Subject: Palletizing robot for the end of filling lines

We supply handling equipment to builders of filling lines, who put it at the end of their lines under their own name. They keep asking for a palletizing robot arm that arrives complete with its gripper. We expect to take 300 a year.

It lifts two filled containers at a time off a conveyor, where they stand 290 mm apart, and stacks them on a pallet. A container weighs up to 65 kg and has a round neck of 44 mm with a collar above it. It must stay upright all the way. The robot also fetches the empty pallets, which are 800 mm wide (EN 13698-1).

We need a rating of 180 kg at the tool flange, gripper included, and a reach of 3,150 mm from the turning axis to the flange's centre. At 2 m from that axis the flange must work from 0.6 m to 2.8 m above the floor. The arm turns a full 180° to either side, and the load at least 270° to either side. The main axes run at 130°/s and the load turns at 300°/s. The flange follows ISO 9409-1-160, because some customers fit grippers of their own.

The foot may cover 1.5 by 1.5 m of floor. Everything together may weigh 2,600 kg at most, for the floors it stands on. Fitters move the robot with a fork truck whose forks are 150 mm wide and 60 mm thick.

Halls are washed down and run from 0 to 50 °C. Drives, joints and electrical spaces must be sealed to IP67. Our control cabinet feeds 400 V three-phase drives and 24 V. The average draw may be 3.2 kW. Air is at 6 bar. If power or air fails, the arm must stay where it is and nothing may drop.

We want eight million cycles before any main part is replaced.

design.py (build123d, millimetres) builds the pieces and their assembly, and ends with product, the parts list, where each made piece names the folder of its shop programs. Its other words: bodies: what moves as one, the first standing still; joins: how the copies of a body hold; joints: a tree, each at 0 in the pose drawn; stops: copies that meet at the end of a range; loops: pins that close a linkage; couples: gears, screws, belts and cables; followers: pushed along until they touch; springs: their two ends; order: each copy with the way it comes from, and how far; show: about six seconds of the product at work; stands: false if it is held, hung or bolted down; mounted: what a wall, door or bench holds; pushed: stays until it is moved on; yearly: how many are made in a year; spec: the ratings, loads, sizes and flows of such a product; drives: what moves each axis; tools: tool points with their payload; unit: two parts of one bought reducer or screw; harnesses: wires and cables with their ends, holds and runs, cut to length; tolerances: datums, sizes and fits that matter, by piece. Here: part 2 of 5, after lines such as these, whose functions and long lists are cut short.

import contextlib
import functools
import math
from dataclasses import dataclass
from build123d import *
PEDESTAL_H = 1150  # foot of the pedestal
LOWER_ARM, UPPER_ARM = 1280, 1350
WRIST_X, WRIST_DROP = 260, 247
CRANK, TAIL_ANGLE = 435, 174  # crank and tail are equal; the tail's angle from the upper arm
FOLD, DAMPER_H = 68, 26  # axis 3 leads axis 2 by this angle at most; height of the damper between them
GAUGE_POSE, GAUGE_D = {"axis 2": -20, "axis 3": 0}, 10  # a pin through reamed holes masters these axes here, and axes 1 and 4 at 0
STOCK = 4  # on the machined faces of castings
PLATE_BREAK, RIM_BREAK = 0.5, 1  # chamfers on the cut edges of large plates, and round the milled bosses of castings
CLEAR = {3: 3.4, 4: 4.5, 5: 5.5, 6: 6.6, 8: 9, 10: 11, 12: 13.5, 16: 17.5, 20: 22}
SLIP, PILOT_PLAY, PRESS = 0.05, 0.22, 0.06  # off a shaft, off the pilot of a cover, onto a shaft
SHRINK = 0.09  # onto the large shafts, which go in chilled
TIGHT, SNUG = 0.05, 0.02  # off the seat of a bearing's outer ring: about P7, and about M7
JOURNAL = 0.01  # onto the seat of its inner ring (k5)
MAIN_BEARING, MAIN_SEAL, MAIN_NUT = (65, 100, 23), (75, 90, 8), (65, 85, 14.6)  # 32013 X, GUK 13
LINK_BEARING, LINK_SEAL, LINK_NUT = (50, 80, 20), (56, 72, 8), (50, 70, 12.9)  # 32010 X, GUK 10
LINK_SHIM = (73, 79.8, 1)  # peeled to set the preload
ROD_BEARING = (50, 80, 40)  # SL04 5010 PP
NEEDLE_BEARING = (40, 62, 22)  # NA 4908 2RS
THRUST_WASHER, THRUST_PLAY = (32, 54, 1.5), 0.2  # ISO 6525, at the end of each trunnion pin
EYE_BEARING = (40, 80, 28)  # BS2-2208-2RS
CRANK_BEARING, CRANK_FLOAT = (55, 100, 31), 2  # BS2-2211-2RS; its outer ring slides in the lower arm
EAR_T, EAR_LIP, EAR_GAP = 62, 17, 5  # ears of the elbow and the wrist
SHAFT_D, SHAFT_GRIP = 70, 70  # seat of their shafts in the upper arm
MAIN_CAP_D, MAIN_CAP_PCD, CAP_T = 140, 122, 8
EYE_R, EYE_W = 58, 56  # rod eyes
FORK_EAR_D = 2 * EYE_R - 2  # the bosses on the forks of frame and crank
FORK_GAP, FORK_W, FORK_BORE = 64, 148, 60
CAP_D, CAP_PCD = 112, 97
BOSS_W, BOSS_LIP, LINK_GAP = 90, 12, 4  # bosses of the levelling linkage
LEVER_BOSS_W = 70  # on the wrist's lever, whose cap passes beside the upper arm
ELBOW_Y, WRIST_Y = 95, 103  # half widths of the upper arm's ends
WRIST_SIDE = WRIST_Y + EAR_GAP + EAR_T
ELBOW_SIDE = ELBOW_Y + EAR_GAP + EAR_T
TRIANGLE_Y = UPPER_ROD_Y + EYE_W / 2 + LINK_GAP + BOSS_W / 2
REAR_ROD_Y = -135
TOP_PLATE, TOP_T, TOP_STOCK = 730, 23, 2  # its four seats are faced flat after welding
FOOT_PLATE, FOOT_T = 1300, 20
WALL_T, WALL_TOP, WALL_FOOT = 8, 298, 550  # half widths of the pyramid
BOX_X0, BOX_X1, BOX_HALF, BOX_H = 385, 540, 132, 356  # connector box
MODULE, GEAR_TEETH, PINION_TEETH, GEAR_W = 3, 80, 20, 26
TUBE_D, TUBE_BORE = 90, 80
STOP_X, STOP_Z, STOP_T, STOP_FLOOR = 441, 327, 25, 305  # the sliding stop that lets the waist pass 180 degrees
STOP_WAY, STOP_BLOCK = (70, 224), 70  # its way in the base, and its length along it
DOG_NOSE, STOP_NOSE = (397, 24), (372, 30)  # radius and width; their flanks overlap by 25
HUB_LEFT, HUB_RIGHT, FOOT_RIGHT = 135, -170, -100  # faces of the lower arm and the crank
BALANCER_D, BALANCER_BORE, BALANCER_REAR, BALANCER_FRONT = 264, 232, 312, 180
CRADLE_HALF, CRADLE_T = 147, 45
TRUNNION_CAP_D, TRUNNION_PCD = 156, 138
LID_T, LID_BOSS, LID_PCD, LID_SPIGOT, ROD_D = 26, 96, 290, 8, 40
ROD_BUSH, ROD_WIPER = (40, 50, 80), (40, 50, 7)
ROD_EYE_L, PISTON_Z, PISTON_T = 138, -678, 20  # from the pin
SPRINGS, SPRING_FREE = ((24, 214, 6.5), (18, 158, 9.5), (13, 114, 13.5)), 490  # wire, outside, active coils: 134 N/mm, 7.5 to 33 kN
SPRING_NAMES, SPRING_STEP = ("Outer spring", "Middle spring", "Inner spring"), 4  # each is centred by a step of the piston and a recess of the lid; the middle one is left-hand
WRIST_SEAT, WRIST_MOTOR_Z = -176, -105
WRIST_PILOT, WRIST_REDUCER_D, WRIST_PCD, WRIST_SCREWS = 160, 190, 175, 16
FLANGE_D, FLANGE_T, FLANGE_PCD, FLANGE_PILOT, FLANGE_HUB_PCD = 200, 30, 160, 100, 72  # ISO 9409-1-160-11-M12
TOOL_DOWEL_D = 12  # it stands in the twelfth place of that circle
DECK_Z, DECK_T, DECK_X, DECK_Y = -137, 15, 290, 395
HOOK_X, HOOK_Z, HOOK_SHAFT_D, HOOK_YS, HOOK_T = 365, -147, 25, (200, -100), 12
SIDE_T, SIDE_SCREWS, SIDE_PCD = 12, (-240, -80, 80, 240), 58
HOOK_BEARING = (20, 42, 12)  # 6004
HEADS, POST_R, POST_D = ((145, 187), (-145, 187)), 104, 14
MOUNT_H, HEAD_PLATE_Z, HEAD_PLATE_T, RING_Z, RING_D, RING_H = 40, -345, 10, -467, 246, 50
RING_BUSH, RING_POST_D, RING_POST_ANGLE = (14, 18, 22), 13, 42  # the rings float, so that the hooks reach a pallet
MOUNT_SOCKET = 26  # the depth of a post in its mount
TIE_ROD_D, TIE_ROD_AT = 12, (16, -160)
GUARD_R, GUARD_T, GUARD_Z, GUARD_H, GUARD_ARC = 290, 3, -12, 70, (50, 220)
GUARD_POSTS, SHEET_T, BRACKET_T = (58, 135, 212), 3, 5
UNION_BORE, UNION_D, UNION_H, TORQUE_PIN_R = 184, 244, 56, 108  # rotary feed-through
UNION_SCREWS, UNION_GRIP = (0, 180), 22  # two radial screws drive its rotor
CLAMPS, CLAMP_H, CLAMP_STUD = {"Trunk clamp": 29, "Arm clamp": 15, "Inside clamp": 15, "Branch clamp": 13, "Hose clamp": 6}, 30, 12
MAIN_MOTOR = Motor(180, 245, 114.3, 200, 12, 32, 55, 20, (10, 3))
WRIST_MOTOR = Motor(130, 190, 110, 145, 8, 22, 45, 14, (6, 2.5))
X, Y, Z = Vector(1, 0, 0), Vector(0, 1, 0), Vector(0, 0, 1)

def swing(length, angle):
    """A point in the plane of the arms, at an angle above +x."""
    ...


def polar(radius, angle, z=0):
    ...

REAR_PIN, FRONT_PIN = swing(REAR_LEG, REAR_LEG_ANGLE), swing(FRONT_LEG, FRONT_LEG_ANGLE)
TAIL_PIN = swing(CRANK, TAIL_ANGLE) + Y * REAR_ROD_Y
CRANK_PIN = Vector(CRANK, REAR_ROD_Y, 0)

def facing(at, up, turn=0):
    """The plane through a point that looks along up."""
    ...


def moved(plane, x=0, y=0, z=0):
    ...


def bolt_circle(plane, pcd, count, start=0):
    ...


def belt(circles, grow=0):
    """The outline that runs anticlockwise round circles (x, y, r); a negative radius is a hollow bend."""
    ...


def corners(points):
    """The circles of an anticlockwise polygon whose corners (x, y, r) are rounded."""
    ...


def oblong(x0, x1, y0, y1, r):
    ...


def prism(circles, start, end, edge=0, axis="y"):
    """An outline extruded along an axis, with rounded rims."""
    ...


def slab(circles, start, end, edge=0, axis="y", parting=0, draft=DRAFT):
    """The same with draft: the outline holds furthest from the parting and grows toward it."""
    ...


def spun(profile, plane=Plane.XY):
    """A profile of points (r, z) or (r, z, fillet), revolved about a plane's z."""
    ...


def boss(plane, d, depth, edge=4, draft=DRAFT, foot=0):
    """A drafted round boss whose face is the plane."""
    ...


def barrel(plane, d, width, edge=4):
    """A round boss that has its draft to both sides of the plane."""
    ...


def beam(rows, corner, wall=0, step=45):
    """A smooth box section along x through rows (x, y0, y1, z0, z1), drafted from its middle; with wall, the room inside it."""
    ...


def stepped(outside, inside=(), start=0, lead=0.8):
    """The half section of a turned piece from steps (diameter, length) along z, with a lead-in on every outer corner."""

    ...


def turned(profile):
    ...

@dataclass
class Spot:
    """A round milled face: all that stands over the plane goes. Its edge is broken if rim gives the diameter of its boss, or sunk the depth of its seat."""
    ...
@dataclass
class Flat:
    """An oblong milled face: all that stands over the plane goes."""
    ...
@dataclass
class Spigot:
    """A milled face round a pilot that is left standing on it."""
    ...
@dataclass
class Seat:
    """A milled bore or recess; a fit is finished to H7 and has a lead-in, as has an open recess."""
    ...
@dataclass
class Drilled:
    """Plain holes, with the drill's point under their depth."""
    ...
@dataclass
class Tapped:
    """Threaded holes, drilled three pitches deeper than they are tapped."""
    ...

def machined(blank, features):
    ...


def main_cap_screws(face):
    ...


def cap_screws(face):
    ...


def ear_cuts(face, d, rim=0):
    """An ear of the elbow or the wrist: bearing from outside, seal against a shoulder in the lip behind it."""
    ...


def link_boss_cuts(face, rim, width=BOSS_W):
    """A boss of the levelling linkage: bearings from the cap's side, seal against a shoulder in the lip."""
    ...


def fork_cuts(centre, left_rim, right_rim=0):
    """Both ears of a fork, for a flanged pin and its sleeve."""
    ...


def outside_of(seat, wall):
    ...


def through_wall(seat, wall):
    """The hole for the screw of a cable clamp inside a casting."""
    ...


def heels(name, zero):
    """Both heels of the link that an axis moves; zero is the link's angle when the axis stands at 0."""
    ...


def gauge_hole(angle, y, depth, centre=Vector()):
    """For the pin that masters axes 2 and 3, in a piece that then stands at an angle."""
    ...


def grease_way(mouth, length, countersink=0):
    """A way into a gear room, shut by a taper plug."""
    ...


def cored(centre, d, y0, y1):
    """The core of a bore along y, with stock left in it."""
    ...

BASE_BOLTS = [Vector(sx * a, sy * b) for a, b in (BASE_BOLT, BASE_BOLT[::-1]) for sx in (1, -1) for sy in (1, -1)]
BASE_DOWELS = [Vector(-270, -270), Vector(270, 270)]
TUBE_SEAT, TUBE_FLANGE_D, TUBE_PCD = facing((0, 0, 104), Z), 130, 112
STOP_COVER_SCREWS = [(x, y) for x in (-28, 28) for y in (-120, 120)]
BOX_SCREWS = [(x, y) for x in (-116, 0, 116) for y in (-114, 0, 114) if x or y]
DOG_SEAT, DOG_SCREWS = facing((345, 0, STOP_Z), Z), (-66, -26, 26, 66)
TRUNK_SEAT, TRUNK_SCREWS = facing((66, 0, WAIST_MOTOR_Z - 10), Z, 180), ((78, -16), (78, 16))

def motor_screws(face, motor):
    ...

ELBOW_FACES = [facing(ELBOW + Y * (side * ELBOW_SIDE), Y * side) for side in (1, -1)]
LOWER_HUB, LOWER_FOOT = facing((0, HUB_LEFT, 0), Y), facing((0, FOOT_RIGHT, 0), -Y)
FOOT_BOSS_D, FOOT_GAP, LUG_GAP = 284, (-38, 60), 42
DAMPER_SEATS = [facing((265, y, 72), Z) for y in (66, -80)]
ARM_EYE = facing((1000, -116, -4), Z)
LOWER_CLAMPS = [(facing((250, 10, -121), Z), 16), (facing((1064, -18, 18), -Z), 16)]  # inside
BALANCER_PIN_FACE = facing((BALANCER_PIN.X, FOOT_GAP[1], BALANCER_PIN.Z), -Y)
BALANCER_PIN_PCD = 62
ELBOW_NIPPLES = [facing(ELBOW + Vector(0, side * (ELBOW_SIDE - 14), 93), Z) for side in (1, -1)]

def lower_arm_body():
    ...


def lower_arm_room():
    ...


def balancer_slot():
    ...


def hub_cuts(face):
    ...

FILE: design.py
def lower_arm_cuts():
    return [
        Spot("hub face", moved(LOWER_HUB, -12, -72), 470),
        *hub_cuts(LOWER_HUB),
        Seat("balancer pin bore", outside_of(BALANCER_PIN_FACE, HUB_LEFT - FOOT_GAP[1]), EYE_BEARING[0], HUB_LEFT - FOOT_GAP[1] + 1),
        Tapped("balancer pin screws", bolt_circle(BALANCER_PIN_FACE, BALANCER_PIN_PCD, 2), 8, 22),
        Spot("foot face", LOWER_FOOT, FOOT_BOSS_D + 12, rim=FOOT_BOSS_D),
        Seat("crank bearing seat", LOWER_FOOT, CRANK_BEARING[1], CRANK_BEARING[2] + 3 * CRANK_FLOAT),
        gauge_hole(90 - GAUGE_POSE["axis 2"], FOOT_RIGHT + 2, 20),
        *[cut for face in ELBOW_FACES for cut in ear_cuts(face, 200)],
        *[Spot("damper seat", seat, 52) for seat in DAMPER_SEATS],
        Tapped("dampers", DAMPER_SEATS, 10, 16),
        Spot("eye bolt seat", ARM_EYE, 28),
        Tapped("eye bolt", [ARM_EYE], 10, 20),
        *[Spot("nipple seat", seat, 14) for seat in ELBOW_NIPPLES],
        Drilled("grease ways", ELBOW_NIPPLES, 5, 46),
        Tapped("grease nipples", ELBOW_NIPPLES, 6, 8),
        *[Spot("screw seat", outside_of(*at), 18) for at in LOWER_CLAMPS],
        *[through_wall(*at) for at in LOWER_CLAMPS],
    ]


@functools.cache
def lower_arm_casting():
    with BuildPart() as casting:
        add(lower_arm_body())
        add([lower_arm_room(), balancer_slot()], mode=Mode.SUBTRACT)
    return casting.part


def make_lower_arm():
    return machined(lower_arm_casting(), lower_arm_cuts())


HORN_R, HORN_ANGLE = 25, TAIL_ANGLE - 90 - FOLD - 0.5  # the horn meets the lower arm's damper just past the fold limit
CRANK_HORN = facing(swing(DAMPER_SEATS[1].origin.X, -HORN_ANGLE) + swing(DAMPER_SEATS[1].origin.Z + DAMPER_H + HORN_R, 90 - HORN_ANGLE) - Y * 66, Y)
CRANK_HUB_D = 246
CRANK_HUB, CRANK_INNER = facing((0, HUB_RIGHT, 0), -Y), facing((0, FOOT_RIGHT - EAR_GAP, 0), Y)


def crank_body():
    """Bowed away from the lower arm, so that the two can close up, and slim over the waist motor"""
    with BuildPart() as body:
        add(slab([(0, 0, 136), (250, -112, -110), (385, 15, 24), (210, 48, 56)], HUB_RIGHT + 3, FOOT_RIGHT - 9, 8, parting=REAR_ROD_Y))
        add(barrel(facing((0, REAR_ROD_Y, 0), Y), CRANK_HUB_D, 2 * (REAR_ROD_Y - HUB_RIGHT + STOCK)))
        half = FORK_W / 2 + STOCK
        add(slab([(CRANK, -12, 36), (350, 23, 29)], REAR_ROD_Y - half + 10, REAR_ROD_Y + half - 10, 8, parting=REAR_ROD_Y))
        add(barrel(facing(CRANK_PIN, Y), FORK_EAR_D, 2 * half))
        face = FOOT_RIGHT
        add(slab(oblong(150, 250, 22, 82, 20), face, REAR_ROD_Y + 1, 8, parting=face, draft=0.08), mode=Mode.SUBTRACT)
        add(boss(CRANK_HORN, 2 * HORN_R, 50))
        add([slab(outline, HUB_RIGHT + 4, FOOT_RIGHT - 10, 6, parting=REAR_ROD_Y) for outline in heels("axis 3", TAIL_ANGLE)])
    return body.part


def crank_room():
    gap = corners([(366, -110, 10), (550, -110, 10), (550, 160, 10), (420, 160, 10), (366, 40, 60)])
    return prism(gap, REAR_ROD_Y - FORK_GAP / 2, REAR_ROD_Y + FORK_GAP / 2, 4)


def crank_cuts():
    return [
        Spot("hub face", CRANK_HUB, 266),
        *hub_cuts(CRANK_HUB),
        gauge_hole(TAIL_ANGLE - GAUGE_POSE["axis 3"], HUB_RIGHT + 4, 60),
        Spot("inner face", CRANK_INNER, 266, 12, CRANK_HUB_D),
        Seat("journal seat", CRANK_INNER, SHAFT_D, 40),
        *fork_cuts(CRANK_PIN, FORK_EAR_D, FORK_EAR_D),
    ]


@functools.cache
def crank_casting():
    with BuildPart() as casting:
        add(crank_body())
        add(crank_room(), mode=Mode.SUBTRACT)
    return casting.part


def make_crank():
    return machined(crank_casting(), crank_cuts())


# ---------------------------------------------------------------- Upper arm

UPPER_WALL = 11
UPPER_ROWS = [
    (-430, -205, -65, 4, 90), (-365, -205, -65, 16, 122), (-300, -190, -68, 38, 140), (-225, -162, -26, 52, 152),
    (-160, -122, 52, 50, 160), (-100, -92, 90, 20, 166), (0, -90, 90, -10, 172), (110, -90, 90, 8, 175), (220, -92, 92, 22, 175),
    (520, -86, 86, 20, 166), (900, -76, 76, 0, 130), (1120, -80, 80, -22, 100), (1250, -97, 97, -38, 78), (1345, -98, 98, -52, 58),
]
UPPER_ROOM = [(60, -50, 50, 10, 150), (220, -88, 88, 22, 173), *UPPER_ROWS[9:12], (1200, -72, 72, -28, 84), (1290, -54, 54, -36, 62)]
WRIST = Vector(UPPER_ARM, 0, 0)
ELBOW_HUB_D, WRIST_HUB_D, TAIL_EAR_D = 196, 132, 2 * EYE_R + 4
UPPER_FACES = [facing(at + Y * (side * half), Y * side) for at, half in ((Vector(), ELBOW_Y), (WRIST, WRIST_Y)) for side in (1, -1)]
ARM_HATCH = facing((905, 0, -6), swing(1, -94.5))
HATCH_L, HATCH_W = 230, 112
HATCH_RIM = 13  # cored out behind its pad, to freeze with the wall
HATCH_SCREWS = [(x, y) for x in (-88, 0, 88) for y in ((-45, 45) if x == 0 else (-33, 33))]
UPPER_PAD_D = 30
UPPER_PADS = [facing((x, 0, z), Z) for x, z in ((600, 174), (990, 134))]
UPPER_CLAMPS = [(facing((230, 0, 159), -Z), 14), (facing((990, 0, 105), -Z), 29)]  # inside
TAIL_PAD = facing((-250, -125, 38), -Z)
TAIL_ROOM = [(-290, -180, -70, 46, 138), *UPPER_ROWS[3:5], (-100, -84, 80, 30, 162), (-40, -50, 50, 30, 150)]


def tail_room():
    gap = corners([(-560, -80, 10), (-290, -80, 10), (-318, 30, 40), (-368, 70, 30), (-368, 190, 10), (-560, 190, 10)])
    return prism(gap, REAR_ROD_Y - FORK_GAP / 2, REAR_ROD_Y + FORK_GAP / 2, 4)


@functools.cache
def upper_arm_body():
    with BuildPart() as body:
        add(beam(UPPER_ROWS, 14, step=36))
        add(barrel(facing((0, 0, 0), Y), ELBOW_HUB_D, 2 * (ELBOW_Y + STOCK), 6))
        add(barrel(facing(WRIST, Y), WRIST_HUB_D, 2 * (WRIST_Y + STOCK), 6))
        add(barrel(facing(TAIL_PIN, Y), TAIL_EAR_D, FORK_W + 2 * STOCK, 5))
        whole, fork = body.part, tail_room()
        add(fork, mode=Mode.SUBTRACT)
        fillet(new_edges(whole, fork, combined=body.part).filter_by_position(Axis.X, -560, -300), 2)
        add(ARM_HATCH.location * slab(oblong(-HATCH_L / 2, HATCH_L / 2, -HATCH_W / 2, HATCH_W / 2, 52), -14, 0, 0, "z", -14))
        add([boss(pad.offset(2), UPPER_PAD_D, 22, 3, 0.1) for pad in UPPER_PADS])
        add(boss(TAIL_PAD, 44, 20, 3, 0.1))
    return body.part


@functools.cache
def upper_arm_room():
    with BuildPart() as room:
        add([beam(UPPER_ROOM, 10, UPPER_WALL), beam(TAIL_ROOM, 10, 20, 36)])
        add([boss(seat, 24, 8, 2) for seat, _ in UPPER_CLAMPS], mode=Mode.SUBTRACT)
        add(prism(corners([(-150, -150, 20), (112, -150, 20), (112, 140, 20), (-60, 140, 40), (-70, 14, 20), (-150, 14, 20)]), -40, 40, 16))
        add(prism(corners([(1262, -110, 20), (1470, -110, 20), (1470, 110, 20), (1330, 110, 20), (1300, 50, 20), (1262, 50, 20)]), -48, 48, 16))
        add([boss(facing(face.offset(-SHAFT_GRIP - 3).origin, -face.z_dir), 108, 30) for face in UPPER_FACES], mode=Mode.SUBTRACT)
        add(ARM_HATCH.location * prism(oblong(-78, 78, -32, 32, 30), -40, 50, axis="z"))
        add(ARM_HATCH.location * prism(oblong(5 - HATCH_L / 2, HATCH_L / 2 - 5, 5 - HATCH_W / 2, HATCH_W / 2 - 5, 47), -40, -HATCH_RIM, 6, "z"))
    return room.part


def upper_arm_cuts():
    cuts = fork_cuts(TAIL_PIN, TAIL_EAR_D, TAIL_EAR_D)
    for face, d in zip(UPPER_FACES, (ELBOW_HUB_D, ELBOW_HUB_D, WRIST_HUB_D, WRIST_HUB_D)):
        cuts += [Spot("hub face", face, d + 10, rim=d), Seat("shaft seat", face, SHAFT_D, SHAFT_GRIP + 4)]
    return cuts + [
        Tapped("hatch screws", [moved(ARM_HATCH, *p) for p in HATCH_SCREWS], 6, 20),
        *[Spot("pad", pad, UPPER_PAD_D + 6, rim=UPPER_PAD_D) for pad in UPPER_PADS],
        Tapped("pad thread", UPPER_PADS[:1], 8, 10, countersink=9),
        Tapped("tail pad thread", [TAIL_PAD], 10, 16, countersink=11),
        Spot("screw seat", outside_of(*UPPER_CLAMPS[0]), 18),
        *[through_wall(*at) for at in UPPER_CLAMPS],
    ]


@functools.cache
def upper_arm_casting():
    with BuildPart() as casting:
        add(upper_arm_body())
        add(upper_arm_room(), mode=Mode.SUBTRACT)
    return casting.part


def make_upper_arm():
    return machined(upper_arm_casting(), upper_arm_cuts())


# ---------------------------------------------------------------- Rods and triangle


def eye_faces(x):
    return [facing((x, side * EYE_W / 2, 0), Y * side) for side in (1, -1)]


def bearing_eye_cuts(x):
    left, right = eye_faces(x)
    depth = (EYE_W + ROD_BEARING[2]) / 2
    return [
        Spot("eye face", right, 2 * EYE_R + 10),
        Spot("eye face", left, 2 * EYE_R + 10),
        Seat("bearing seat", left, ROD_BEARING[1] - SNUG, depth),
        Seat("shoulder", right, 72, EYE_W - depth + 1, fit=False),
    ]


def pin_eye_cuts(x, side):
    entry, back = eye_faces(x)[::side]
    return [
        Spot("eye face", back, 112),
        Spot("eye face", entry, 112),
        Seat("run-out", back, LINK_SEAL[0] + 4, 3, fit=False),
        Seat("pin seat", entry, LINK_SEAL[0] + 2, EYE_W - 2),
    ]


def eye(x, r):
    return barrel(facing((x, 0, 0), Y), 2 * r, EYE_W + STOCK, 4)


@functools.cache
def rear_rod_casting():
    """From the crank to the tail, bowed to the rear."""
    outline = [(0, 0, 54), (350, -112, -260), (860, -250, -385), (LOWER_ARM, 0, 54), (1085, 158, 60), (205, 190, 62)]
    with BuildPart() as casting:
        add(slab(outline, -25, 25, 7))
        add([eye(0, EYE_R), eye(LOWER_ARM, EYE_R)])
        add(barrel(facing((620, 0, 202), Y), 40, 56, 2))
    return casting.part


def rear_rod_cuts():
    return bearing_eye_cuts(0) + bearing_eye_cuts(LOWER_ARM)


def make_rear_rod():
    return machined(rear_rod_casting(), rear_rod_cuts())


@functools.cache
def lower_rod_casting():
    with BuildPart() as casting:
        add(slab([(0, 0, 54), (190, -314, -300), (LOWER_ARM - 30, 4, 30), (90, 36, 52)], -21, 21, 6))
        add(slab([(LOWER_ARM, 0, 42), (1085, 34, 10), (1085, -18, 10)], -25, 25, 5))
        add([eye(0, EYE_R), eye(LOWER_ARM, 46)])
    return casting.part


def lower_rod_cuts():
    holes = Drilled("tooling holes", [moved(eye_faces(LOWER_ARM)[0], -39, y) for y in (-13, 13)], 5, 8)
    return [*bearing_eye_cuts(0), *pin_eye_cuts(LOWER_ARM, 1), holes]


def make_lower_levelling_rod():
    return machined(lower_rod_casting(), lower_rod_cuts())


@functools.cache
def upper_rod_casting():
    with BuildPart() as casting:
        add(slab([(20, 6, 32), (UPPER_ARM - 20, 6, 32)], -20, 20, 6))
        add(slab([(UPPER_ARM, 0, 42), (1075, 33, 10), (1020, -4, 14), (1060, -33, 10)], -25, 25, 5))
        add([eye(0, 46), eye(UPPER_ARM, 46)])
    return casting.part


def upper_rod_cuts():
    return pin_eye_cuts(0, -1) + pin_eye_cuts(UPPER_ARM, 1)


def make_upper_levelling_rod():
    return machined(upper_rod_casting(), upper_rod_cuts())


TRIANGLE_BOSS_D = 2 * EYE_R + 2
TRIANGLE_FACES = [facing(at + Y * (side * BOSS_W / 2), Y * side) for at, side in ((Vector(), 1), (FRONT_PIN, 1), (REAR_PIN, -1))]


@functools.cache
def triangle_casting():
    front, rear, half = (FRONT_PIN.X, FRONT_PIN.Z), (REAR_PIN.X, REAR_PIN.Z), BOSS_W / 2
    with BuildPart() as casting:
        add(slab([(0, 0, 52), (*front, 38), (*rear, 38)], -32, 32, 6))
        for side in (1, -1):
            add(slab([(0, 0, 32), (*front, 18), (*rear, 18)], side * 9, side * 33, 6, parting=side * 33, draft=0.1), mode=Mode.SUBTRACT)
        for face in TRIANGLE_FACES:
            r = TRIANGLE_BOSS_D / 2
            add(spun([(0, STOCK), (r, STOCK, 4), (r + 1.2, -half), (r, -BOSS_W, 5), (0, -BOSS_W)], face))
            add(spun([(0, STOCK), (32, STOCK), (30, -half), (32, -BOSS_W), (0, -BOSS_W)], face), mode=Mode.SUBTRACT)
        add(spun([(0, 10), (19, 10), (18, 0), (19, -10), (0, -10)], facing((55, 0, 160), Y)), mode=Mode.SUBTRACT)
    return casting.part


def triangle_cuts():
    return [cut for face in TRIANGLE_FACES for cut in link_boss_cuts(face, TRIANGLE_BOSS_D)]


def make_elbow_triangle():
    return machined(triangle_casting(), triangle_cuts())


# ---------------------------------------------------------------- Wrist housing

WRIST_EAR_D, WRIST_DRUM_D, LEVER_BOSS_D = 152, 236, 2 * EYE_R + 5
WRIST_FACES = [facing((0, side * WRIST_SIDE, 0), Y * side) for side in (1, -1)]
LEVER_FACE = facing(FRONT_PIN + Y * (WRIST_SIDE - LEVER_BOSS_W), -Y)
WRIST_MOTOR_SEAT, WRIST_CLAMP = facing((WRIST_X, 0, WRIST_MOTOR_Z), Z, -90), facing((196, 84, WRIST_MOTOR_Z + 3), Z)
WRIST_PLUGS = [facing(polar(125.5, angle, -141) + X * WRIST_X, polar(1, angle)) for angle in (10, -100)]  # fill and drain
WRIST_REDUCER_SEAT = facing((WRIST_X, 0, WRIST_SEAT), -Z)


@functools.cache
def wrist_body():
    side = WRIST_SIDE - 2
    flank = [(0, 0, 72), (48, -116, 16), (176, -116, 22), (250, -52, 30)]
    lever = [(316, 62, -30), (FRONT_PIN.X, FRONT_PIN.Z, 46), (112, 132, -90)]
    with BuildPart() as body:
        add(slab(flank + lever, 0, side, 8))
        add(slab(flank + [(200, -20, 20)], 0, -side, 8))
        add(spun([(0, WRIST_SEAT - 6), (WRIST_DRUM_D / 2, WRIST_SEAT - 3, 3), (126, -130, 30), (126, WRIST_MOTOR_Z + 3, 6), (0, WRIST_MOTOR_Z + 3)], facing((WRIST_X, 0, 0), Z)))
        add(barrel(facing((0, 0, 0), Y), WRIST_EAR_D, 2 * (WRIST_SIDE + STOCK), 5))
        add(boss(facing(FRONT_PIN + Y * WRIST_SIDE, Y), 2 * EYE_R + 2, WRIST_SIDE, 5))
        add(slab([(100, -40, 12), (70, -104, 12), (176, -108, 12), (240, -52, 20), (286, 150, 10)], side - 7, side + 1, 3, parting=side + 1, draft=0.3), mode=Mode.SUBTRACT)
    return body.part


@functools.cache
def wrist_room():
    half = WRIST_Y + EAR_GAP
    with BuildPart() as room:
        add(prism(oblong(-140, 480, WRIST_MOTOR_Z + STOCK, 400, 20), -half, half, 10))
        add(boss(LEVER_FACE.offset(STOCK), 2 * EYE_R + 30, 40), mode=Mode.SUBTRACT)
        add([cored(Vector(), MAIN_SEAL[1], -220, 220), cored(FRONT_PIN, LINK_SEAL[1], 0, 220)])
        add(spun([(0, -230), (WRIST_PILOT / 2 - STOCK, -230), (WRIST_PILOT / 2 - STOCK, -134, 8), (50, -134), (50, -90), (0, -90)], facing((WRIST_X, 0, 0), Z)))
    return room.part


def wrist_cuts():
    return [
        *link_boss_cuts(LEVER_FACE, LEVER_BOSS_D, LEVER_BOSS_W),
        *[cut for face in WRIST_FACES for cut in ear_cuts(face, WRIST_EAR_D + 10, WRIST_EAR_D)],
        Spot("reducer face", WRIST_REDUCER_SEAT, 250, 10, WRIST_DRUM_D),
        Seat("reducer pilot", WRIST_REDUCER_SEAT, WRIST_PILOT, 32),
        Tapped("reducer screws", bolt_circle(WRIST_REDUCER_SEAT, WRIST_PCD, WRIST_SCREWS), 8, 20),
        Drilled("torque pin", [moved(WRIST_REDUCER_SEAT, -TORQUE_PIN_R)], 10, 17, reamed=True),
        Flat("motor face", WRIST_MOTOR_SEAT, 134, 134, corner=5),
        *[cut for mouth in WRIST_PLUGS for cut in grease_way(mouth, 52, 17)],
        Spot("clamp seat", WRIST_CLAMP, 17),
        Tapped("cable clamp", [WRIST_CLAMP], 8, CLAMP_STUD + 3),
        Seat("motor pilot", WRIST_MOTOR_SEAT, WRIST_MOTOR.spigot, 30),
        Tapped("motor screws", motor_screws(WRIST_MOTOR_SEAT, WRIST_MOTOR), WRIST_MOTOR.screw, 19),
    ]


@functools.cache
def wrist_casting():
    with BuildPart() as casting:
        add(wrist_body())
        add(wrist_room(), mode=Mode.SUBTRACT)
    return casting.part


def make_wrist_housing():
    return machined(wrist_casting(), wrist_cuts())


# ---------------------------------------------------------------- Balancer (z along its rod, trunnions on y)

BALANCER_MOUTH, BALANCER_END = facing((0, 0, BALANCER_FRONT), Z), facing((0, 0, -BALANCER_REAR), -Z)
BALANCER_BOSS_D, BALANCER_END_D = 100, 148
BALANCER_BOSSES = [facing((0, side * (CRADLE_HALF - 2), 0), Y * side) for side in (1, -1)]


def balancer_body():
    r = BALANCER_D / 2
    with BuildPart() as body:
        add(spun([(0, -BALANCER_REAR - 5), (BALANCER_END_D / 2, -BALANCER_REAR - 3), (BALANCER_END_D / 2 + 2, 4 - BALANCER_REAR), (r, 12 - BALANCER_REAR, 30),
                  (r, BALANCER_FRONT + 3.5), (0, BALANCER_FRONT + 7)]))
        add(barrel(facing((0, 0, 0), Y), BALANCER_BOSS_D, 2 * (CRADLE_HALF + 2), 3))
        for place in bolt_circle(Plane.XY, LID_PCD, 4, 45):
            x, y = place.origin.X, place.origin.Y
            add(prism([(x, y, 17), (0.72 * x, 0.72 * y, 30)], BALANCER_FRONT - 42, BALANCER_FRONT + 3, 3, "z"))
    return body.part


def balancer_room():
    """The spring room, narrowed at the trunnions"""
    r = BALANCER_BORE / 2
    return spun([(0, -BALANCER_REAR - 60), (46, -BALANCER_REAR - 60), (46, 24 - BALANCER_REAR), (r, 28 - BALANCER_REAR, 16), (r, -70), (r - 6, -50), (r - 6, 50), (r, 70),
                 (r, BALANCER_FRONT + 70), (0, BALANCER_FRONT + 70)])


def balancer_cuts():
    return [
        Spot("mouth", BALANCER_MOUTH, LID_PCD + 44, 10),
        Seat("lid pilot", BALANCER_MOUTH, BALANCER_BORE + 8, 10),
        Tapped("lid screws", bolt_circle(BALANCER_MOUTH, LID_PCD, 4, 45), 12, 28),
        Spot("end face", BALANCER_END, 160, 8, BALANCER_END_D + 2),
        Seat("cap pilot", BALANCER_END, MAIN_BEARING[1], 26),
        Tapped("cap screws", main_cap_screws(BALANCER_END), 6, 14),
        *[cut for face in BALANCER_BOSSES for cut in (Spot("boss face", face, 110, rim=BALANCER_BOSS_D), Seat("bearing seat", face, NEEDLE_BEARING[1] - SNUG, NEEDLE_BEARING[2]),
                                                      Seat("washer seat", face.offset(-NEEDLE_BEARING[2]), THRUST_WASHER[1] + 0.2, THRUST_WASHER[2] + THRUST_PLAY, fit=False))],
    ]


@functools.cache
def balancer_casting():
    with BuildPart() as casting:
        add(balancer_body())
        add(balancer_room(), mode=Mode.SUBTRACT)
    return casting.part


def make_balancer_housing():
    return machined(balancer_casting(), balancer_cuts())


ROD_GRUB = facing((24, 0, 20 - ROD_EYE_L), X)  # locks the rod's thread
BALANCER_EYE_NECK, BALANCER_EYE_W = facing((0, 0, -ROD_EYE_L), -Z), LUG_GAP - 8
SPRING_SEATS = [SPRING_STEP * k - LID_SPIGOT for k in (1, 2, 3)]  # in the lid


def lid_cuts():
    seats = bolt_circle(Plane.XY.offset(LID_T), LID_PCD, 4, 45)
    nose, inside, depth = Plane.XY.offset(LID_BOSS), facing((0, 0, -LID_SPIGOT), -Z), ROD_BUSH[2] + ROD_WIPER[2]
    return [
        Spot("inner face", inside, BALANCER_BORE + 22),
        Spigot("spigot and joint face", facing((0, 0, 0), -Z), BALANCER_BORE + 8 - PILOT_PLAY, LID_PCD + 44, LID_SPIGOT),
        *[Seat("spring seat", inside.offset(-SPRING_STEP * k), outside + 3, SPRING_STEP, fit=False) for k, (_, outside, _) in enumerate(SPRINGS)],
        Spot("nose", nose, 90),
        Seat("bush seat", nose, ROD_BUSH[1], depth),
        Seat("shoulder", nose.offset(-depth), ROD_D + 4, LID_BOSS - depth - SPRING_SEATS[-1] + 1, fit=False),
        *[Spot("screw seat", seat, 24) for seat in seats],
        Drilled("screw holes", seats, CLEAR[12], LID_T + 1),
    ]


@functools.cache
def lid_casting():
    with BuildPart() as casting:
        add(spun([(17, -11), (123, -11), (124, -3), (132, -3), (131, LID_T - 2, 4), (104, LID_T - 2, 20), (42, LID_T + 12, 8), (39, LID_BOSS + 3, 2), (17, LID_BOSS + 3)]))
        for place in bolt_circle(Plane.XY, LID_PCD, 4, 45):
            x, y = place.origin.X, place.origin.Y
            add(slab([(x, y, 17), (0.6 * x, 0.6 * y, 30)], -3, LID_T + 2, 2, "z", -3))
    return casting.part


def make_balancer_lid():
    return machined(lid_casting(), lid_cuts())


def balancer_eye_cuts():
    left, right = (facing(Y * (side * BALANCER_EYE_W / 2), Y * side) for side in (1, -1))
    depth = (BALANCER_EYE_W + EYE_BEARING[2]) / 2
    return [
        Spot("eye face", right, 116),
        Spot("eye face", left, 116, 16),
        Seat("bearing seat", left, EYE_BEARING[1] - TIGHT, depth),
        Seat("shoulder", right, EYE_BEARING[1] - 6, BALANCER_EYE_W - depth + 1, fit=False),
        Spot("neck face", BALANCER_EYE_NECK, 76),
        Tapped("rod thread", [BALANCER_EYE_NECK], 24, 36),
        Tapped("set screw", [ROD_GRUB], 8, 15),
    ]


@functools.cache
def balancer_eye_casting():
    with BuildPart() as casting:
        add(barrel(facing((0, 0, 0), Y), 108, BALANCER_EYE_W + 5, 2))
        add(slab([(0, 0, 51), (0, -112, 20)], -14, 14, 3))
        add(slab(oblong(-23, 23, -ROD_EYE_L - 2.5, -100, 5), -23, 23, 4))
        add(slab(oblong(-15, 15, -110, -80, 5), -16, 16, 3))
    return casting.part


def make_balancer_eye():
    return machined(balancer_eye_casting(), balancer_eye_cuts())


# ---------------------------------------------------------------- Turned pieces. Those of a pivot have z = 0 on its cap's face.

SHAFT_START = -EAR_T - EAR_GAP - SHAFT_GRIP
MAIN_BEARING_Z = EAR_LIP - EAR_T
SHAFT_STEPS = [(SHAFT_D + SHRINK, SHAFT_GRIP), (MAIN_SEAL[0], EAR_GAP + EAR_LIP - 1), (MAIN_BEARING[0], 40)]  # 1 mm is left to preload the bearing
SHAFT_END = SHAFT_START + sum(length for _, length in SHAFT_STEPS)
LINK_BEARING_Z, LINK_SEAT_L = BOSS_LIP - BOSS_W, 74
LINK_NUT_Z = LINK_BEARING_Z + 3 * LINK_BEARING[2]
LINK_PIN_END, LINK_PIN_OUT = LINK_BEARING_Z + LINK_SEAT_L, LINK_GAP + EYE_W + 12  # its threaded end, and its length outside the boss
CAP_PILOT, MAIN_CAP_PILOT = -LINK_NUT_Z - LINK_SHIM[2], 4
TRIANGLE_REACH = TRIANGLE_Y + BOSS_W / 2 - ELBOW_SIDE
RUN_OUT = 3  # of the lock nuts' threads, under the bearing
FORK_PIN_END = -50
BALANCER_PIN_L = HUB_LEFT - FOOT_GAP[1] - 1
BUSH_FLANGE_T, STOP_WASHER, TOOL_WASHER = 2, (8.4, 24, 2), (13, 24, 2.5)  # ISO 2795, ISO 7093, ISO 7089
RING_POST_L = HEAD_PLATE_Z + HEAD_PLATE_T + BUSH_FLANGE_T - RING_Z
ROD_TAIL, ROD_SHOULDER = PISTON_Z - PISTON_T - 30, PISTON_Z + len(SPRINGS) * SPRING_STEP
POST_L = DECK_Z - MOUNT_H + MOUNT_SOCKET - HEAD_PLATE_Z - HEAD_PLATE_T


def link_pin_profile(boss_w):
    """Head, seat in the rod's eye, land for the seal, and seat for the bearings and their nut."""
    steps = [(34, 6), (66, 6), (LINK_SEAL[0] + 2 + SHRINK, EYE_W), (LINK_SEAL[0], LINK_GAP + BOSS_LIP), (LINK_BEARING[0], boss_w - BOSS_LIP + LINK_PIN_END)]
    return stepped(steps, start=-boss_w - LINK_PIN_OUT)


PROFILES = {
    "Pivot shaft": stepped(SHAFT_STEPS, start=SHAFT_START),
    "Elbow shaft": stepped([*SHAFT_STEPS, (LINK_SEAL[0], TRIANGLE_REACH + LINK_BEARING_Z - SHAFT_END), (LINK_BEARING[0], LINK_SEAT_L)], start=SHAFT_START),
    "Pivot cap": stepped([(MAIN_BEARING[1] - PILOT_PLAY, MAIN_CAP_PILOT), (MAIN_CAP_D, CAP_T)], start=-MAIN_CAP_PILOT),
    "Elbow ring": stepped([(MAIN_BEARING[1] - PILOT_PLAY, MAIN_CAP_PILOT), (MAIN_CAP_D, CAP_T)], [(60, 3), (LINK_SEAL[1], CAP_T + 1)], -MAIN_CAP_PILOT),
    "Link pin": link_pin_profile(BOSS_W),
    "Lever pin": link_pin_profile(LEVER_BOSS_W),

    "Link spacer": stepped([(58, LINK_BEARING[2])], [(LINK_BEARING[0] + 0.2, LINK_BEARING[2])], LINK_BEARING_Z + LINK_BEARING[2]),
    "Link cap": stepped([(LINK_BEARING[1] - PILOT_PLAY, CAP_PILOT), (CAP_D, CAP_T)], start=-CAP_PILOT, lead=0.5),
    "Fork pin": stepped([(ROD_BEARING[0], ROD_BEARING[2] / 2 - FORK_PIN_END), (FORK_BORE - SLIP, (FORK_W - ROD_BEARING[2]) / 2), (CAP_D, CAP_T)], start=FORK_PIN_END),
    "Fork sleeve": stepped([(FORK_BORE - SLIP, (FORK_W - ROD_BEARING[2]) / 2)],
                           [(CLEAR[12], FORK_W / 2 + FORK_PIN_END - 2), (ROD_BEARING[0] + SLIP, 2 - FORK_PIN_END - ROD_BEARING[2] / 2)], -FORK_W / 2, 0.5),
    "Eye ring": stepped([(ROD_BEARING[1] - SNUG + SHRINK, 8)], [(72, 8)], ROD_BEARING[2] / 2),
    "Crank journal": stepped([(SHAFT_D + SHRINK, 38), (76, EAR_GAP), (64, CRANK_FLOAT), (CRANK_BEARING[0] + 2 * JOURNAL, CRANK_BEARING[2])], start=-38),
    "Trunnion pin": stepped([(NEEDLE_BEARING[0] + JOURNAL, NEEDLE_BEARING[2]), (48, 2), (FORK_BORE - SLIP, CRADLE_T), (TRUNNION_CAP_D, CAP_T), (122, 5)],
                            start=-CRADLE_T - 2 - NEEDLE_BEARING[2]),
    "Balancer pin": stepped([(EYE_BEARING[0] - 0.02, BALANCER_PIN_L), (80, CAP_T)], start=-BALANCER_PIN_L),
    "Balancer rod": stepped([(24, ROD_SHOULDER - ROD_TAIL), (ROD_D - SLIP, -ROD_EYE_L - ROD_SHOULDER), (19, 7), (24, 25)], start=ROD_TAIL, lead=1),
    "Balancer piston": stepped([(SPRINGS[0][1] + 1, PISTON_T), *[(outside - 2 * wire - 2, SPRING_STEP) for wire, outside, _ in SPRINGS]],
                               [(24.2, ROD_SHOULDER - PISTON_Z + PISTON_T)], PISTON_Z - PISTON_T),
    "Guide tube": stepped([(TUBE_D - SLIP, 14), (TUBE_FLANGE_D, 8), (TUBE_D, 272)], [(TUBE_BORE, 294)], -14, 1),
    "Centre gear": stepped([(MODULE * (GEAR_TEETH + 2), GEAR_W)], [(110, 14), (190, GEAR_W - 14)]),
    "Waist pinion": stepped([(MODULE * (PINION_TEETH + 2), GEAR_W + 2), (50, 12)], [(MAIN_MOTOR.shaft - PRESS / 2, GEAR_W + 14)]),
    "Tool flange": stepped([(FLANGE_D, 22), (128, FLANGE_T - 22)], [(FLANGE_PILOT, 8), (92, 11), (50, FLANGE_T - 19)]),
    "Gripper adapter": stepped([(FLANGE_D, -DECK_Z - DECK_T - UNION_H), (UNION_BORE - SLIP, UNION_H), (FLANGE_PILOT - SLIP, 6)], [(80, 6 - DECK_Z - DECK_T)], DECK_Z + DECK_T),
    "Bearing flange": stepped([(76, 16)], [(HOOK_BEARING[1] - SNUG, HOOK_BEARING[2]), (36, 16 - HOOK_BEARING[2])]),
    "Head mount": stepped([(30, MOUNT_H)]),
    "Upper post": stepped([(POST_D, POST_L)], lead=0.4),
    "Hook tie rod": stepped([(TIE_ROD_D, HOOK_YS[0] - HOOK_YS[1] + 2 * HOOK_T)], start=-HOOK_YS[0] - HOOK_T),
    "Lower post": stepped([(8, 16.5), (6, 2.5), (RING_POST_D, RING_POST_L)], start=-19, lead=0.6),
    "Centring ring": [(108, -RING_H), (RING_D / 2 - 1, -RING_H), (RING_D / 2, 1 - RING_H), (RING_D / 2, -1), (RING_D / 2 - 1, 0), (89, 0), (88, -1), (88, -28)],
}


def cap_holes(screws, d=6):
    return Drilled("screw holes", screws, CLEAR[d], CAP_T + 1)


def jacking_holes(face, pcd):
    return Tapped("jacking holes", bolt_circle(face, pcd, 2, 80), 5, CAP_T + 2)


def puller_thread(boss_w):
    return Tapped("puller thread", [facing((0, 0, -boss_w - LINK_PIN_OUT), -Z)], 10, 18)


def pin_grease_holes(top, level, d):
    """From a pin's end to the middle of its bearing."""
    return [Drilled("grease way", [Plane.XY.offset(top)], 8, top - level + 3, point=118),
            Drilled("cross way", [facing((d / 2 + 0.1, 0, level), X)], 4, d / 2, point=118)]


def pin_grease_way(top, level, d):
    """The same, from a nipple in the pin's head."""
    return [Tapped("grease nipple", [Plane.XY.offset(top)], 10, 10), *pin_grease_holes(top, level, d)]


def radial(d, angle, z):
    return facing(polar(d / 2, angle, z), polar(1, angle))


CAP_FACE = Plane.XY.offset(CAP_T)
LINK_NIPPLE = moved(CAP_FACE, 0, -31)
FLANGE_GAUGE = radial(FLANGE_D, 180 - math.degrees(math.asin(GAUGE_D / TORQUE_PIN_R)), 11)  # at axis 4 = 0 a pin in it lies on the torque pin
TOOL_FACE = facing((0, 0, 0), -Z)
RING_POSTS = bolt_circle(Plane.XY, 2 * POST_R, 3, RING_POST_ANGLE)
TOOL_DOWEL, TOOL_THREADS = polar(FLANGE_PCD / 2, 0), bolt_circle(TOOL_FACE, FLANGE_PCD, 12)[1:]
TOOL_SCREWS = TOOL_THREADS[::2]  # the gripper takes every other thread
HOLES = {
    "Pivot cap": [Seat("rod room", TOOL_FACE.offset(MAIN_CAP_PILOT), 56, MAIN_CAP_PILOT, fit=False),  # for the balancer's rod and nut at dead centre
                  cap_holes([outside_of(seat, CAP_T) for seat in main_cap_screws(CAP_FACE)]), Tapped("grease nipple", [CAP_FACE], 6, CAP_T + 7)],
    "Elbow ring": [cap_holes(main_cap_screws(CAP_FACE))],
    "Link cap": [Seat("nut room", TOOL_FACE.offset(CAP_PILOT), LINK_SHIM[0], CAP_PILOT - 2, fit=False), cap_holes(cap_screws(CAP_FACE)),
                 Tapped("grease nipple", [LINK_NIPPLE], 6, CAP_T + 5), jacking_holes(CAP_FACE, CAP_PCD)],
    "Link pin": [puller_thread(BOSS_W)],
    "Lever pin": [puller_thread(LEVER_BOSS_W), *pin_grease_holes(LINK_PIN_END, LINK_NUT_Z - ROD_BEARING[2] / 2, ROD_BEARING[0])],
    "Fork pin": [cap_holes(cap_screws(CAP_FACE.offset(FORK_W / 2))), jacking_holes(CAP_FACE.offset(FORK_W / 2), CAP_PCD),
                 *pin_grease_way(CAP_T + FORK_W / 2, 0, ROD_BEARING[0]),
                 Tapped("sleeve screw", [facing((0, 0, FORK_PIN_END), -Z)], 12, 24)],
    "Trunnion pin": [cap_holes(bolt_circle(CAP_FACE, TRUNNION_PCD, 4, 45), 8), jacking_holes(CAP_FACE, TRUNNION_PCD),
                     *pin_grease_way(CAP_T + 5, -CRADLE_T - 2 - NEEDLE_BEARING[2] / 2, NEEDLE_BEARING[0])],
    "Balancer pin": [cap_holes(bolt_circle(CAP_FACE, BALANCER_PIN_PCD, 2), 8)],
    "Guide tube": [Drilled("screw holes", bolt_circle(TOOL_FACE, TUBE_PCD, 4, 45), CLEAR[6], 9)],
    "Centre gear": [Drilled("screw holes", bolt_circle(Plane.XY.offset(14), 146, 6), CLEAR[8], 15)],
    "Tool flange": [Drilled("carrier screws", bolt_circle(TOOL_FACE.offset(-19), FLANGE_HUB_PCD, 10), CLEAR[10], 12),
                    Drilled("dowel", [moved(TOOL_FACE, *TOOL_DOWEL)], TOOL_DOWEL_D, 13, reamed=True),
                    Tapped("tool screws", TOOL_THREADS, 12, 26),
                    Drilled("gauge pin", [FLANGE_GAUGE], GAUGE_D, 10, reamed=True, point=118)],
    "Gripper adapter": [Drilled("dowel", [moved(Plane.XY, *TOOL_DOWEL)], TOOL_DOWEL_D + 0.1, 14, reamed=True, point=118),
                        Drilled("screw holes", bolt_circle(Plane.XY, FLANGE_PCD, 6, 30), CLEAR[12], 1 - DECK_Z - DECK_T),
                        Tapped("rotor screws", [radial(UNION_BORE, angle, 10 - UNION_H) for angle in UNION_SCREWS], 6, 15)],
    "Bearing flange": [Drilled("screw holes", bolt_circle(Plane.XY.offset(16), SIDE_PCD, 2, 90), CLEAR[6], 17)],
    "Head mount": [Seat("socket", TOOL_FACE, POST_D + SLIP, MOUNT_SOCKET), Drilled("screw hole", [TOOL_FACE.offset(-MOUNT_SOCKET)], CLEAR[8], MOUNT_H - MOUNT_SOCKET + 1)],
    "Upper post": [Tapped("plate screw", [TOOL_FACE], 8, 18), Tapped("deck screw", [Plane.XY.offset(POST_L)], 8, 18)],
    "Lower post": [Tapped("stop screw", [Plane.XY.offset(RING_POST_L)], 8, 16)],
    "Centring ring": [Tapped("posts", RING_POSTS, 8, 21)],
}


def from_bar(name):
    """A turned piece: its profile revolved, then its holes."""
    return machined(turned(PROFILES[name]), HOLES.get(name, []))


def make_pivot_shaft():
    return from_bar("Pivot shaft")


def make_elbow_shaft():
    return from_bar("Elbow shaft")


def make_pivot_cap():
    return from_bar("Pivot cap")


def make_elbow_ring():
    return from_bar("Elbow ring")


def make_link_pin():
    return from_bar("Link pin")


def make_lever_pin():
    return from_bar("Lever pin")


def make_link_spacer():
    return from_bar("Link spacer")


def make_link_cap():
    return from_bar("Link cap")


def make_fork_pin():
    return from_bar("Fork pin")


def make_fork_sleeve():
    return from_bar("Fork sleeve")


def make_eye_ring():
    return from_bar("Eye ring")


def make_crank_journal():
    return from_bar("Crank journal")


def make_trunnion_pin():
    return from_bar("Trunnion pin")


def make_balancer_pin():
    return from_bar("Balancer pin")


def make_balancer_rod():
    return from_bar("Balancer rod")


def make_balancer_piston():
    return from_bar("Balancer piston")


def make_head_mount():
    return from_bar("Head mount")


def make_hook_tie_rod():
    return from_bar("Hook tie rod")


def make_guide_tube():
    return from_bar("Guide tube")


def make_tool_flange():
    return from_bar("Tool flange")


def make_gripper_adapter():
    return from_bar("Gripper adapter")


def make_bearing_flange():
    return from_bar("Bearing flange")


def make_upper_post():
    return from_bar("Upper post")


def make_lower_post():
    return from_bar("Lower post")


def make_centring_ring():
    return from_bar("Centring ring")


BACKLASH, (KEY_W, KEY_H) = 0.1, MAIN_MOTOR.key


def spur_teeth(teeth, width):
    """The involute teeth of a wheel, one of them on +x."""
    pitch, pressure = MODULE * teeth / 2, math.radians(20)
    base, root, tip = pitch * math.cos(pressure), pitch - 1.25 * MODULE, pitch + MODULE + 0.2

    def half_angle(r):
        roll = math.acos(min(base / r, 1))
        return math.degrees((math.pi * MODULE / 2 - BACKLASH) / (2 * pitch) + math.tan(pressure) - pressure - math.tan(roll) + roll)

    foot = max(base, root)
    radii, edges = [foot + (tip - foot) * (k / 4) ** 1.5 for k in range(5)], []
    for angle in (360 * k / teeth for k in range(teeth)):
        rising, falling = ([polar(r, angle + side * half_angle(r)) for r in radii] for side in (-1, 1))
        gap = [polar(root, angle + a) for a in (half_angle(root), 180 / teeth, 360 / teeth - half_angle(root))]
        edges += [Edge.make_spline(rising), Edge.make_line(rising[-1], falling[-1]), Edge.make_spline(falling[::-1]), Edge.make_three_point_arc(*gap)]
        if base > root:
            edges += [Edge.make_line(polar(root, angle - half_angle(root)), rising[0]), Edge.make_line(falling[0], gap[0])]
    return Solid.extrude(Face(Wire(edges)), Z * width)


def make_centre_gear():
    with BuildPart() as gear:
        add(from_bar("Centre gear"))
        add(spur_teeth(GEAR_TEETH, GEAR_W), mode=Mode.INTERSECT)
    return gear.part


def make_waist_pinion():
    with BuildPart() as pinion:
        add(from_bar("Waist pinion"))
        add(spur_teeth(PINION_TEETH, GEAR_W + 14), mode=Mode.INTERSECT)
        Box(MAIN_MOTOR.shaft / 2 + KEY_H + 0.3, KEY_W, 100, align=(Align.MIN, Align.CENTER, Align.CENTER), mode=Mode.SUBTRACT)
    return pinion.part


def spring_length(k):
    return round(BALANCER_FRONT + SPRING_SEATS[k] - (PULL.length + PISTON_Z + SPRING_STEP * k), 2)


def coil(k):
    """The room that the coils take; the ends are closed and ground"""
    wire, outside, _ = SPRINGS[k]
    return turned([(outside / 2 - wire, 0), (outside / 2, 0), (outside / 2, spring_length(k)), (outside / 2 - wire, spring_length(k))])


def make_outer_spring():
    return coil(0)


def make_middle_spring():
    return coil(1)


def make_inner_spring():
    return coil(2)


# ---------------------------------------------------------------- Plate and sheet; flat pieces lie on z = 0


def plate(outline, thickness, holes=(), windows=()):
    """A cut blank: an outline, round holes (x, y, d) and windows."""
    with BuildPart() as blank:
        with BuildSketch():
            add(Face(outline))
            for x, y, d in holes:
                with Locations((x, y)):
                    Circle(d / 2, mode=Mode.SUBTRACT)
            for window in windows:
                add(Face(belt(window)), mode=Mode.SUBTRACT)
        extrude(amount=thickness, dir=Z)
    return blank.part


def broken(blank, edges):
    with BuildPart() as piece:
        add(blank)
        chamfer([piece.edges().sort_by_distance(edge @ 0.5)[0] for edge in edges], PLATE_BREAK)
    return piece.part


def deburred(blank):
    """A plate whose cut edges are broken on both sides."""
    return broken(blank, blank.faces().filter_by(Plane.XY).edges())


def square(length, width, r):
    return belt(oblong(-length / 2, length / 2, -width / 2, width / 2, r))


WALL_RISE = PEDESTAL_H - TOP_T - FOOT_T
WALL_LEAN = math.atan2(WALL_FOOT - WALL_TOP, WALL_RISE)
WALL_L = (WALL_RISE - WALL_T * math.sin(WALL_LEAN)) / math.cos(WALL_LEAN)
ANCHORS = [(x, y) for x in (-600, -200, 200, 600) for y in (-600, -200, 200, 600) if 600 in (abs(x), abs(y))]  # M24


def upper_rim(blank):
    return blank.faces().sort_by(Axis.Z)[-1].outer_wire()


def both_rims(blank):
    return [edge for face in blank.faces().filter_by(Plane.XY) for edge in face.outer_wire().edges()]


def pedestal_wall_blank():
    """Each wall covers the edge of the one before it."""
    top, lap = WALL_FOOT - WALL_L * math.sin(WALL_LEAN), WALL_T / math.cos(WALL_LEAN)
    return plate(Wire.make_polygon([(lap - WALL_FOOT, 0), (WALL_FOOT, 0), (top, WALL_L), (lap - top, WALL_L)]), WALL_T)


def wall_corners():
    """The outer edges of a wall's slanted sides."""
    return upper_rim(pedestal_wall_blank()).edges().filter_by(Axis.X, reverse=True)


def make_pedestal_wall():
    return broken(pedestal_wall_blank(), wall_corners())


def pedestal_foot_blank():
    return plate(square(FOOT_PLATE, FOOT_PLATE, 30), FOOT_T, [], [oblong(-490, 490, -490, 490, 60)])


def pedestal_foot_cuts():
    return [Drilled("anchors", [moved(Plane.XY, x, y, FOOT_T) for x, y in ANCHORS], 26, FOOT_T + 1, countersink=26 + 2 * RIM_BREAK)]


def make_pedestal_foot():
    blank = pedestal_foot_blank()
    return machined(broken(blank, upper_rim(blank).edges()), pedestal_foot_cuts())


def pedestal_top_blank():
    return plate(square(TOP_PLATE, TOP_PLATE, 10), TOP_T + TOP_STOCK, [(0, 0, 400)])


def pedestal_top_cuts():
    return [*[Flat("robot seat", facing((x, y, TOP_T), Z), 160, 160) for x in (-295, 295) for y in (-295, 295)],
            Drilled("guide pins", [facing(p + Z * TOP_T, Z) for p in BASE_DOWELS], 16, TOP_T + 3, reamed=True),
            Tapped("foot bolts", [facing(p + Z * TOP_T, Z) for p in BASE_BOLTS], 20, TOP_T + 6)]


def pedestal_top_rims(faced):
    """The level edges round the plate."""
    return [edge for edge in faced.faces().filter_by(Plane.XY).edges() if max(map(abs, edge @ 0.5)) > TOP_PLATE / 2 - 5]


def make_pedestal_top():
    faced = machined(pedestal_top_blank(), pedestal_top_cuts())
    return broken(faced, pedestal_top_rims(faced))


LUG_T, LUG_Z = 12, PEDESTAL_H - 325


def make_lifting_lug():
    return plate(belt(corners([(-48, 0, 1), (48, 0, 1), (24, 60, 24), (-24, 60, 24)])), LUG_T, [(0, 28, 30)])


def stop_dog_blank():
    """Its nose, toward +x, pushes the stop slider to the end of its way."""
    tip, side = DOG_NOSE[0] - DOG_SEAT.origin.X, DOG_NOSE[1] / 2
    half = [(-15, 155, 3), (-11, 155, 1), (13, 80, 60), (21, side, 4), (tip, side, 2)]
    return plate(belt(corners([(x, -y, r) for x, y, r in half] + half[::-1])), STOP_T)


def stop_dog_cuts():
    return [Drilled("screw holes", [moved(Plane.XY, 0, y, STOP_T) for y in DOG_SCREWS], CLEAR[12], STOP_T + 1)]


def make_stop_dog():
    return machined(deburred(stop_dog_blank()), stop_dog_cuts())


SLIDER_H, SLIDER_HALF = BOX_H - STOP_FLOOR - 1, STOP_WAY[0] / 2 - 0.2
SLIDER_ENDS = [facing((0, side * STOP_BLOCK / 2, SLIDER_H / 2), Y * side) for side in (1, -1)]


def stop_slider_blank():
    return block(STOP_NOSE[0] - STOP_X, SLIDER_HALF, -STOP_BLOCK / 2, STOP_BLOCK / 2, 0, SLIDER_H)


def stop_slider_cuts():
    """Its nose, toward -x, reaches over the sill of its way"""
    return [
        *[Flat("flank of the nose", facing((-SLIDER_HALF - 25, side * (STOP_NOSE[1] / 2 + 18), STOP_Z - STOP_FLOOR - 1), Z), 50, 36, SLIDER_H, 6) for side in (1, -1)],
        Flat("under the nose", facing((-SLIDER_HALF - 22, 0, STOP_Z - STOP_FLOOR), -Z), 44, STOP_BLOCK + 24, SLIDER_H),
        *[Tapped("buffer screw", [end], 10, 20) for end in SLIDER_ENDS],
    ]


def make_stop_slider():
    return machined(stop_slider_blank(), stop_slider_cuts())


def make_stop_cover():
    return plate(square(86, 256, 8), SHEET_T, [(*p, CLEAR[6]) for p in STOP_COVER_SCREWS])


def make_waist_pointer():
    return plate(belt(corners([(-7, -15, 1), (14, 0, 1), (-7, 15, 1)])), SHEET_T, [(0, 0, CLEAR[4])])


def make_arm_cover():
    return plate(square(HATCH_L, HATCH_W, 52), SHEET_T, [(x, y, CLEAR[6]) for x, y in HATCH_SCREWS])


# The connector plate, seen from outside
POWER_SOCKET, SIGNAL_SOCKET, USER_SOCKET, AIR_INLET, EARTH_STUD = (30, -62), (-74, -14), (-82, -58), (-54, -86), (85, -20)
INLET_MOUTH = Vector(0, -24, 30)
BUTTONS = [(x, 12) for x in (24, 46, 68, 90)]
BOARD_T, STANDOFF_H = 1.6, 18
BOARDS = {"Measurement board": ((-43, 55), 110, 80), "Brake board": ((58, 64), 76, 62)}  # centre, length, width


def board_holes(name):
    _, length, width = BOARDS[name]
    return [(sx * (length / 2 - 5), sy * (width / 2 - 5)) for sx in (1, -1) for sy in (1, -1)]


def standoff_points():
    return [(centre[0] + x, centre[1] + y) for name, (centre, _, _) in BOARDS.items() for x, y in board_holes(name)]


POWER_SCREWS = [(POWER_SOCKET[0] + x, POWER_SOCKET[1] + y) for x in (-65, 65) for y in (-16, 16)]  # Han 24 B


def make_connector_plate():
    x, y = POWER_SOCKET
    holes = [(*p, CLEAR[6]) for p in [*BOX_SCREWS, EARTH_STUD]] + [(*p, 12.2) for p in BUTTONS] + [(*p, CLEAR[4]) for p in POWER_SCREWS + standoff_points()]
    holes += [(*SIGNAL_SOCKET, 20.2), (*USER_SOCKET, 20.2), (*AIR_INLET, 16.2)]
    return plate(square(254, 250, 10), SHEET_T, holes, [oblong(x - 56, x + 56, y - 17.5, y + 17.5, 3)])


BUTTON_GUARD_T = 10  # the buttons lie 5 deep in its wells
BUTTON_GUARD_SCREWS = standoff_points()[5::2]


def button_guard_blank():
    return plate(belt(oblong(12, 102, -2, 46, 4)), BUTTON_GUARD_T)


def button_guard_cuts():
    return [Drilled(name, [moved(Plane.XY, *p, BUTTON_GUARD_T) for p in points], d, BUTTON_GUARD_T + 1)
            for name, points, d in (("wells", BUTTONS, 18), ("screw holes", BUTTON_GUARD_SCREWS, CLEAR[4]))]


def make_button_guard():
    return machined(button_guard_blank(), button_guard_cuts())


GASKET_T, GASKET_GAP = 2, 1.6  # as cut, and as squeezed


def make_connector_gasket():
    return plate(square(254, 250, 10), GASKET_T, [(*p, CLEAR[6]) for p in BOX_SCREWS], [oblong(-104, 104, -102, 102, 8)])


CELL_AT, CELL_PITCH = (22, -28), 16.95  # the holder of the CR123A cell, and its two rivets


def bare_board(name, *holes):
    return plate(square(*BOARDS[name][1:], 2), BOARD_T, [*holes, *[(x, y, 4.3) for x, y in board_holes(name)]])


def make_measurement_board():
    return bare_board("Measurement board", *[(CELL_AT[0] + side * CELL_PITCH / 2, CELL_AT[1], 3.2) for side in (1, -1)])


def make_brake_board():
    return bare_board("Brake board")


@dataclass(frozen=True)
class Bracket:
    """A strip with one square bend: its foot lies on z = 0 toward -x, its leg stands at x = 0; holes (along, across, d)."""

    foot: float
    leg: float
    width: float
    foot_holes: tuple = ()
    leg_holes: tuple = ()
    t: float = BRACKET_T
    radius: float = BRACKET_T


GUARD_POST = Bracket(60, GUARD_Z + 50 - DECK_Z - DECK_T, 36, ((30, 0, CLEAR[6]), (48, 0, CLEAR[6])))
TRUNK_BRACKET = Bracket(96, 372, 60, tuple((*p, CLEAR[8]) for p in TRUNK_SCREWS), tuple((*p, CLEAR[8]) for p in ((354, 0), (214, -17), (214, 17))), 8, 12)
SENSOR_POST = Bracket(50, 256, 80, ((32, -12, CLEAR[6]), (32, 12, CLEAR[6])), ((216, 0, CLEAR[4]), (240, 0, CLEAR[4])))


def bent(bracket):
    t = bracket.t
    with BuildPart() as piece:
        with BuildSketch(Plane.XZ) as section:
            Polygon((-bracket.foot, 0), (0, 0), (0, bracket.leg), (-t, bracket.leg), (-t, t), (-bracket.foot, t), align=None)
            fillet(section.vertices().sort_by_distance((0, 0))[0], bracket.radius + t)
            fillet(section.vertices().sort_by_distance((-t, t))[0], bracket.radius)
        extrude(amount=bracket.width / 2, both=True)
        for along, side, d in bracket.foot_holes:
            with Locations((-along, side, 0)):
                Hole(d / 2, 2 * t)
        for along, side, d in bracket.leg_holes:
            with Locations(facing((0, side, along), X)):
                Hole(d / 2, 2 * t)
    return piece.part


def make_guard_post():
    return bent(GUARD_POST)


def make_trunk_bracket():
    return bent(TRUNK_BRACKET)


def make_sensor_post():
    return bent(SENSOR_POST)


def hose_bracket_blank():
    """Stands out behind the frame, for a customer's hose package."""
    outline = [(-200, 36, 4), (-70, 36, 10), (-18, -34, 6), (18, -34, 6), (18, 34, 6), (-30, 40, 10), (-62, 122, 6), (-194, 122, 4)]
    return plate(belt(corners(outline)), BRACKET_T, [(x, z, 13) for x in (-165, -110) for z in (58, 102)])
